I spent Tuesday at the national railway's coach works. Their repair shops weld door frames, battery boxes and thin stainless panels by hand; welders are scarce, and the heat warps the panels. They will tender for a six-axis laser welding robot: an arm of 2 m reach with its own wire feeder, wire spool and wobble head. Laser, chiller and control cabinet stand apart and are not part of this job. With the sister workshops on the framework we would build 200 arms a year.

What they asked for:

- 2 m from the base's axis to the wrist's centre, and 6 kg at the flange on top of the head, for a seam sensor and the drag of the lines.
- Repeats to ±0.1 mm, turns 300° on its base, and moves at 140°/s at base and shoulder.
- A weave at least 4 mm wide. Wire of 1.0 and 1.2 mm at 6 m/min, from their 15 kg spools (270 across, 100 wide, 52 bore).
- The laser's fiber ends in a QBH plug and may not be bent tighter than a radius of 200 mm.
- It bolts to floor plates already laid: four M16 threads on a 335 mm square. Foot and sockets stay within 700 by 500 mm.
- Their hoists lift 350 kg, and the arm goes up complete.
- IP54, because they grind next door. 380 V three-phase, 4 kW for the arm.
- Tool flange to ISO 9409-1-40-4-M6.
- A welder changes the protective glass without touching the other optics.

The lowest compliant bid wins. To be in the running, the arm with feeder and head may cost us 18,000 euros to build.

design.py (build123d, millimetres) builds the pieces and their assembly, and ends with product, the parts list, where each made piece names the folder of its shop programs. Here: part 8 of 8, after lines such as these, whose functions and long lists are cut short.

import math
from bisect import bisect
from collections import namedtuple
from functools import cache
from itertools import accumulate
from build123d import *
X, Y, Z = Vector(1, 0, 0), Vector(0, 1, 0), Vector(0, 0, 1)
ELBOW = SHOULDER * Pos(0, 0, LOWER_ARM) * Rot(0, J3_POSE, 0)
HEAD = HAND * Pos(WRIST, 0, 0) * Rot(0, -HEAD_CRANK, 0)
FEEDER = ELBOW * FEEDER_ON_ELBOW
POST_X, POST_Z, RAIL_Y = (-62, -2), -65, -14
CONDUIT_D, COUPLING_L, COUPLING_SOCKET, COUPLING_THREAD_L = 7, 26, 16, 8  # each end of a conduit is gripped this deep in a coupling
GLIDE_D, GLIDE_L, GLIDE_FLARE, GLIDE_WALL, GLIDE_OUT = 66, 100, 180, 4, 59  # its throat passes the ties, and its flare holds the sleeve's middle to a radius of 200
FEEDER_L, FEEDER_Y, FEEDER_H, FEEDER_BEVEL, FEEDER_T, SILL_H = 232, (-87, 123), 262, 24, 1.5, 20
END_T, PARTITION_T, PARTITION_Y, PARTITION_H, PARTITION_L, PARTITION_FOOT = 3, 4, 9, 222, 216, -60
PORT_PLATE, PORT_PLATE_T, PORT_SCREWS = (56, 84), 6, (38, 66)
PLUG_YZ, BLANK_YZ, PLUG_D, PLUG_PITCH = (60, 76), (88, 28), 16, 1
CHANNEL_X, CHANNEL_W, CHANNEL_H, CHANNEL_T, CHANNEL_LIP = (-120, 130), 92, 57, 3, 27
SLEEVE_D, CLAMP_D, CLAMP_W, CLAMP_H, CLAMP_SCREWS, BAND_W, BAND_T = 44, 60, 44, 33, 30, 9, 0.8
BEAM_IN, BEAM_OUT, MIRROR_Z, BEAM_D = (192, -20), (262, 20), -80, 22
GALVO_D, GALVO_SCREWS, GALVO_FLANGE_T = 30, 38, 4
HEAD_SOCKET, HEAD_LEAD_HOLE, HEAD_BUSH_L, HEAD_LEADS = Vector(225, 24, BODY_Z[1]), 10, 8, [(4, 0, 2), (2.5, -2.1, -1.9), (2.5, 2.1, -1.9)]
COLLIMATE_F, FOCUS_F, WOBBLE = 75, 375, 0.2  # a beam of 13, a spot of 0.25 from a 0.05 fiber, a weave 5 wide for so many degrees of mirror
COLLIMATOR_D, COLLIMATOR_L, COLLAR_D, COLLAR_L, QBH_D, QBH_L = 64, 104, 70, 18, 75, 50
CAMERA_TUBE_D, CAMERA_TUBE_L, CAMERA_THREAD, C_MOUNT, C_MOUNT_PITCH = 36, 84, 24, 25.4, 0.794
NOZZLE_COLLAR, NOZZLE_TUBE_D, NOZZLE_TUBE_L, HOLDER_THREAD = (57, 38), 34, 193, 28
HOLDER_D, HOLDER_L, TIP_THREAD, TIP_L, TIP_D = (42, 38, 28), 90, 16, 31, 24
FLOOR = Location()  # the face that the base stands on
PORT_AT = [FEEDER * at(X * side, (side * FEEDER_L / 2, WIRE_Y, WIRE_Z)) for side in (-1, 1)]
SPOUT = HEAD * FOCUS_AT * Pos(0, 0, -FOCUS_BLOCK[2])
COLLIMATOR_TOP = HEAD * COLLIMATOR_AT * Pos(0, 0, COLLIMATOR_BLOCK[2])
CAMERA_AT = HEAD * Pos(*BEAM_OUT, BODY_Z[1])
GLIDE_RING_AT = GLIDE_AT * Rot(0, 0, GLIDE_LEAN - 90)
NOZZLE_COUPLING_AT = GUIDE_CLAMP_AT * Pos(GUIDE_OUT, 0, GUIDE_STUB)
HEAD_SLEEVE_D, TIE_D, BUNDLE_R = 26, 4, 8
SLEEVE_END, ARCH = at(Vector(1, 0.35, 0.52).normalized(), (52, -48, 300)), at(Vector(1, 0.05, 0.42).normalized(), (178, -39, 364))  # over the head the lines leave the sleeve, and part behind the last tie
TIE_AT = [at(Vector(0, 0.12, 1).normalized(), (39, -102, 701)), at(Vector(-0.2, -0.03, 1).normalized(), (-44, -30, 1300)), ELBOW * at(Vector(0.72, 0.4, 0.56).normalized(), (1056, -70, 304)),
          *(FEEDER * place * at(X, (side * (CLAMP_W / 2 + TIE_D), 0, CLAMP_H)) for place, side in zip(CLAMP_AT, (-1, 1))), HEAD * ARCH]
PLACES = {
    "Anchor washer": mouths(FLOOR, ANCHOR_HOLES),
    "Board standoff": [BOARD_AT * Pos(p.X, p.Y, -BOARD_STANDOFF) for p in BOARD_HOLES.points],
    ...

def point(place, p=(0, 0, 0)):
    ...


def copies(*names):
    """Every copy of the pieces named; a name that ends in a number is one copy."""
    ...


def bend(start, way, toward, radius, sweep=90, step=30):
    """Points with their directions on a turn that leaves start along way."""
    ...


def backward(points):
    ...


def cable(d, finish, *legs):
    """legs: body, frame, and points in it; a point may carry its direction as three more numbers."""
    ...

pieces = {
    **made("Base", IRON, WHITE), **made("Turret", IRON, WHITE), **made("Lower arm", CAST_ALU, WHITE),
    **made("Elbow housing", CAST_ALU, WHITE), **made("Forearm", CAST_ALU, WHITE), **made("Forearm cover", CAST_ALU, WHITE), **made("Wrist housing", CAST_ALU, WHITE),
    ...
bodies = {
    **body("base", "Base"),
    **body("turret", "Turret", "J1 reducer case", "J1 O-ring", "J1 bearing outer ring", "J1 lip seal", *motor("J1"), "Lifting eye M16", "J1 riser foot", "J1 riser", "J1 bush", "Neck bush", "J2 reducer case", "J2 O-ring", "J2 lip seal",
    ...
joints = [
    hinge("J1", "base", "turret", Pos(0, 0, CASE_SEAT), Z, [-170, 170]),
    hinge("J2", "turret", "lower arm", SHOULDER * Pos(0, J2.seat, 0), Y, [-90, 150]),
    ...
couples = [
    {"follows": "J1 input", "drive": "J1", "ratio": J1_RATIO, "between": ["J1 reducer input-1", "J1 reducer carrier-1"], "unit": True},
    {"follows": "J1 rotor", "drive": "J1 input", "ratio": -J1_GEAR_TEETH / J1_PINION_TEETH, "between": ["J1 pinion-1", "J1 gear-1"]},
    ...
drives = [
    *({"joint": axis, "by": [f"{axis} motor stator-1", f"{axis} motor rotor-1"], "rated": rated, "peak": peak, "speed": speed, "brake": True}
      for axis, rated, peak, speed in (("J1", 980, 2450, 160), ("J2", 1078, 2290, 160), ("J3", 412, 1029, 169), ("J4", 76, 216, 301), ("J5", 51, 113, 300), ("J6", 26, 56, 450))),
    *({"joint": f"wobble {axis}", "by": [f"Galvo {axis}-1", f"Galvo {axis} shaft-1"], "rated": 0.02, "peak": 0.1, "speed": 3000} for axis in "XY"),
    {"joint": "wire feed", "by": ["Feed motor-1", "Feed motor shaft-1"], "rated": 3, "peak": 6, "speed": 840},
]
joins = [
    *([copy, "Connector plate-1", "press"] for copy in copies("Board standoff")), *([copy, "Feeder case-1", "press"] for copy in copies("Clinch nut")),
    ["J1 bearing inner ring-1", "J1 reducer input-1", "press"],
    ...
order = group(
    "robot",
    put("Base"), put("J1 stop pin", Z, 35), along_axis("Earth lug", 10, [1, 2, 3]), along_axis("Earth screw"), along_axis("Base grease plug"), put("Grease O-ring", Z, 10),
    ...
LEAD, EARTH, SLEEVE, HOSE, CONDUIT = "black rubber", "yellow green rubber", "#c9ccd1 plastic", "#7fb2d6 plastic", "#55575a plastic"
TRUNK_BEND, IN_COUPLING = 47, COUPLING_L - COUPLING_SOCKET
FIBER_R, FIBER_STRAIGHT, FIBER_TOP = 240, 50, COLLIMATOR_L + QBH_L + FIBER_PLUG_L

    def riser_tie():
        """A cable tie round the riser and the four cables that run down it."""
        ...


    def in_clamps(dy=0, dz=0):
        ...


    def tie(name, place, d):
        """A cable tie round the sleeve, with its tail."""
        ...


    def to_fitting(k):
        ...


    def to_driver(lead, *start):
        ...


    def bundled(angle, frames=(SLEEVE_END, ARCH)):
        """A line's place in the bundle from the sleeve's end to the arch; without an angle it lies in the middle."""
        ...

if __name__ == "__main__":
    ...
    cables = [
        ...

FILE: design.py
        cable(SLEEVE_D - 1, SLEEVE, ("base", FLOOR, (-420, 900, 22), (-330, 620, 22), (-290, 420, 45), (-315, 250, 130)), ("turret", FLOOR, (-330, 110, 225), (-305, -10, 305), (-235, -84, 368), (-150, -114, 430)),
              ("sleeve guide", GLIDE_RING_AT, (0, 0, GLIDE_OUT, 1, 0, 0)), ("turret", FLOOR, (14, -111, 597)), ("turret", TIE_AT[0], (0, 0, 0, 0, 0, 1)), ("lower arm", FLOOR, (20, -85, 836), (-8, -49, 1072)),
              ("elbow", TIE_AT[1], (0, 0, 0, 0, 0, 1)), ("elbow", FLOOR, (-96, -36, 1500, -0.05, 0, 1)), in_clamps()[0], ("elbow", FEEDER, (CHANNEL_X[0], RAIL_Y, CLAMP_H - CHANNEL_H, 1, 0, 0)), *in_clamps()[1:],
              ("elbow", ELBOW, (540, -50, 408), (612, -75, 368)),
              ("forearm", ELBOW, (655, -110, 292), (716, -119, 230), (796, -119, 196), (884, -118, 192), (968, -110, 236))),
        cable(HEAD_SLEEVE_D, SLEEVE, ("forearm", ELBOW, (968, -110, 236)), ("forearm", TIE_AT[2], (0, 0, 0, 0, 0, 1)), ("tool", HEAD * SLEEVE_END, (0, 0, 0, 0, 0, 1))),
        *map(tie, ("turret", "elbow", "forearm", "elbow", "elbow", "tool"), TIE_AT, (SLEEVE_D - 1, SLEEVE_D - 1, HEAD_SLEEVE_D, SLEEVE_D - 1, SLEEVE_D - 1, HEAD_SLEEVE_D - 2)),
        cable(CONDUIT_D, CONDUIT, ("turret", PLACES["Conduit coupling"][2], *((0, 0, z, 0, 0, 1) for z in (IN_COUPLING, COUPLING_L))), ("turret", FLOOR, (40, -280, 778)),  # its free bow is the slack for J2 and J3
              ("lower arm", FLOOR, (142, -365, 905), (241, -565, 1101)), ("elbow", FLOOR, (244, -595, 1262), (146, -440, 1416), (44, -235, 1552), (-20, -118, 1650)),
              ("elbow", PORT_AT[0], *backward(bend((0, 0, PORT_PLATE_T + COUPLING_L), Z, Vector(-0.28, 0.96), 80)), (0, 0, PORT_PLATE_T + IN_COUPLING, 0, 0, -1))),
        cable(CONDUIT_D, CONDUIT, ("elbow", PORT_AT[1], *((0, 0, PORT_PLATE_T + z, 0, 0, 1) for z in (IN_COUPLING, COUPLING_L))), ("elbow", ELBOW, (205, -95, 432), (275, -135, 368), (345, -150, 291)),
              ("forearm", ELBOW, (430, -150, 191), (531, -150, 105), (644, -150, 62), (734, -150, 72), (832, -150, 124), (938, -142, 200), (1045, -96, 292)),
              ("tool", HEAD, (150, -66, 342), (250, -48, 374), (316, 12, 338), (326, 44, 250), (306, 76, 90), (290, 84, -160)), ("tool", NOZZLE_COUPLING_AT, *((0, 0, z, 0, 0, -1) for z in (COUPLING_L, IN_COUPLING)))),
        cable(8, LEAD, ("elbow", PLACES["Feeder socket"][1], (0, 0, 48, 0, 0, 1)), ("elbow", ELBOW, (227, 36, 397), (296, 30, 362), (413, 22, 349), (520, -2, 358), (590, -46, 372))),
        cable(8, LEAD, ("elbow", PLACES["Feeder socket"][0], (0, 0, 48, 0, 0, 1)),  # the feeder's lead; its spare length lies in a loop by the lifting eye
              ("elbow", ELBOW, (-236, 58, 458), (-244, 90, 424), (-214, 106, 372), (-160, 104, 330), (-40, 96, 290), (110, 88, 262), (160, 70, 282), (196, 60, 304), (234, 64, 294), (266, 90, 258), (250, 124, 214), (150, 124, 226), (0, 100, 276), (-110, 64, 318), (-176, 22, 346), (-204, -22, 350))),
        cable(2, LEAD, ("elbow", FEEDER, (FEEDER_L / 2 + 4, PLUG_YZ[0] - 12, PLUG_YZ[1], 0, -1, -1), (FEEDER_L / 2 + 5, PLUG_YZ[0] - 8, PLUG_YZ[1] - 28), (FEEDER_L / 2 + 4, BLANK_YZ[0] - 14, BLANK_YZ[1], 0, 1, -0.4))),  # tethers the blanking plug
        *(cable(5, LEAD, ("elbow", FEEDER, (side * (FEEDER_L / 2 - 8), *PLUG_YZ, -side, 0, 0), (side * 70, 56, 120), (side * 30, PARTITION_Y + PARTITION_T + 36, 170, -side, 0, 0))) for side in (-1, 1)),
        # the armoured fiber leaves the sleeve at the boom's last clamp, hangs in a free loop on the far side, and comes straight down into its plug; the loop stands over the other lines to keep the radius of 200 that its maker asks for
        cable(8, "yellow rubber", in_clamps(14)[2], ("elbow", ELBOW, (671, 15, 358, 0.76, 0.33, -0.56)), ("forearm", ELBOW, (923, 499, 135, 0.58, 0.76, 0.29), (1087, 601, 286, 0.6, -0.03, 0.8)),
              ("tool", COLLIMATOR_TOP, *backward(bend(Z * (FIBER_TOP + FIBER_STRAIGHT), Z, Y, FIBER_R, 135, 45)), (0, 0, FIBER_TOP, 0, 0, -1))),
        cable(7, LEAD, *bundled(90), ("tool", HEAD, (222, -26, 376), (250, -2, 336), (258, 14, 240)), ("tool", CAMERA_AT, (0, 0, CAMERA_TUBE_L + 84, 0, 0, -1))),
        cable(7, LEAD, *bundled(None), ("tool", HEAD, (214, -28, 364), (234, -2, 326), (230, 22, 190), (*(HEAD_SOCKET + Z * 30), 0, 0, -1))),
        to_driver(HEAD_LEADS[0], (*(HEAD_SOCKET + Z * 30), 0, 0, -1)), to_driver(HEAD_LEADS[1], (BEAM_IN[0] + GALVO_D / 2, 22, MIRROR_Z, 1, 0, 0)),
        to_driver(HEAD_LEADS[2], (BEAM_OUT[0] - GALVO_D / 2, BEAM_IN[1], -58, -1, 0.3, 0), (231, 8, -64)),
        cable(6, HOSE, *bundled(150), ("tool", HEAD, (236, -40, 380), (282, -20, 354), (300, -14, 310), (280, -30, 240), (250, -58, 130), (216, -64, 56)), to_fitting(0)),
        cable(6, HOSE, to_fitting(1)[:2] + ((24, 0, 10, 1, 0, 0),), ("tool", HEAD, (266, -62, 62), (297, -60, 140), (290, -58, 210), (250, -52, 246), (212, -42, 238)), ("tool", COLLIMATOR_TOP, (6, -10, COLLIMATOR_L + QBH_L + 46, -0.6, 0.4, -0.7))),
        cable(6, HOSE, ("tool", COLLIMATOR_TOP, (0, 12, COLLIMATOR_L + QBH_L + 70, 0.3, 0.7, 0.7)), ("tool", HEAD, (226, 10, 296), (230, -12, 338), (210, -27, 365)), *((name, place, *backward([p])) for name, place, p in bundled(330)[::-1])),
        cable(6, HOSE, *bundled(210), ("tool", HEAD, (214, -40, 358), (228, -16, 322), (226, 16, 262), (190, 44, 160), (158, 56, 60), (136, 62, -30), (129, 72, -136)), to_fitting(3)),
        cable(6, HOSE, *bundled(30), ("tool", HEAD, (216, -18, 372), (240, 22, 326), (226, 66, 140), (222, 76, -60), (219, 78, -186)), to_fitting(2)),
        riser_tie(),
    ]

    product = {
        "name": "Six-axis robotic laser welding arm, 2 m reach",
        "yearly": 200,
        "pieces": pieces, "bodies": bodies, "joins": joins, "joints": joints, "couples": couples, "drives": drives, "cables": cables, "order": order,
        "tools": [{"on": "Tool flange-1", "at": point(HEAD), "payload_kg": 6}],  # on top of the 9.7 kg head, for the drag of the dress pack and a seam sensor; with both, each axis stays within its rated torque
        "show": [{"move": {"J1": -35, "J2": 22, "J3": -8, "J5": -6}, "seconds": 1.4},
                 {"move": {"J1": 10, "J2": 27, "J3": -16, "J4": 18, "J6": 40, "wire feed": 720, "spool": -52, "wobble X": WOBBLE, "wobble Y": -WOBBLE}, "seconds": 2.4, "steady": True},
                 {"move": {"J1": 0, "J2": -15, "J3": -20, "J4": -25, "J5": -50, "J6": -60, "wobble X": -WOBBLE, "wobble Y": WOBBLE}, "seconds": 1.2},
                 {"move": {"J2": 0, "J3": 0, "J4": 0, "J5": 0, "J6": 0}, "seconds": 1}],
        "stands": False, "mounted": copies("Base", "Anchor bolt"),
        "spec": {"grams": 305000, "volts": 380, "watts": 4000, "ip": 54,
                 "flows": [{"of": "water", "bar": 3, "in": point(PLACES["Elbow fitting"][0], (22, 0, 10)), "out": point(PLACES["Elbow fitting"][1], (22, 0, 10)), "bore": 2},
                           {"of": "argon", "bar": 1, "in": point(PLACES["Elbow fitting"][2], (22, 0, 10)), "out": point(SPOUT, (0, 0, 2 - NOZZLE_TUBE_L - HOLDER_L - TIP_L)), "bore": 2}]},
    }
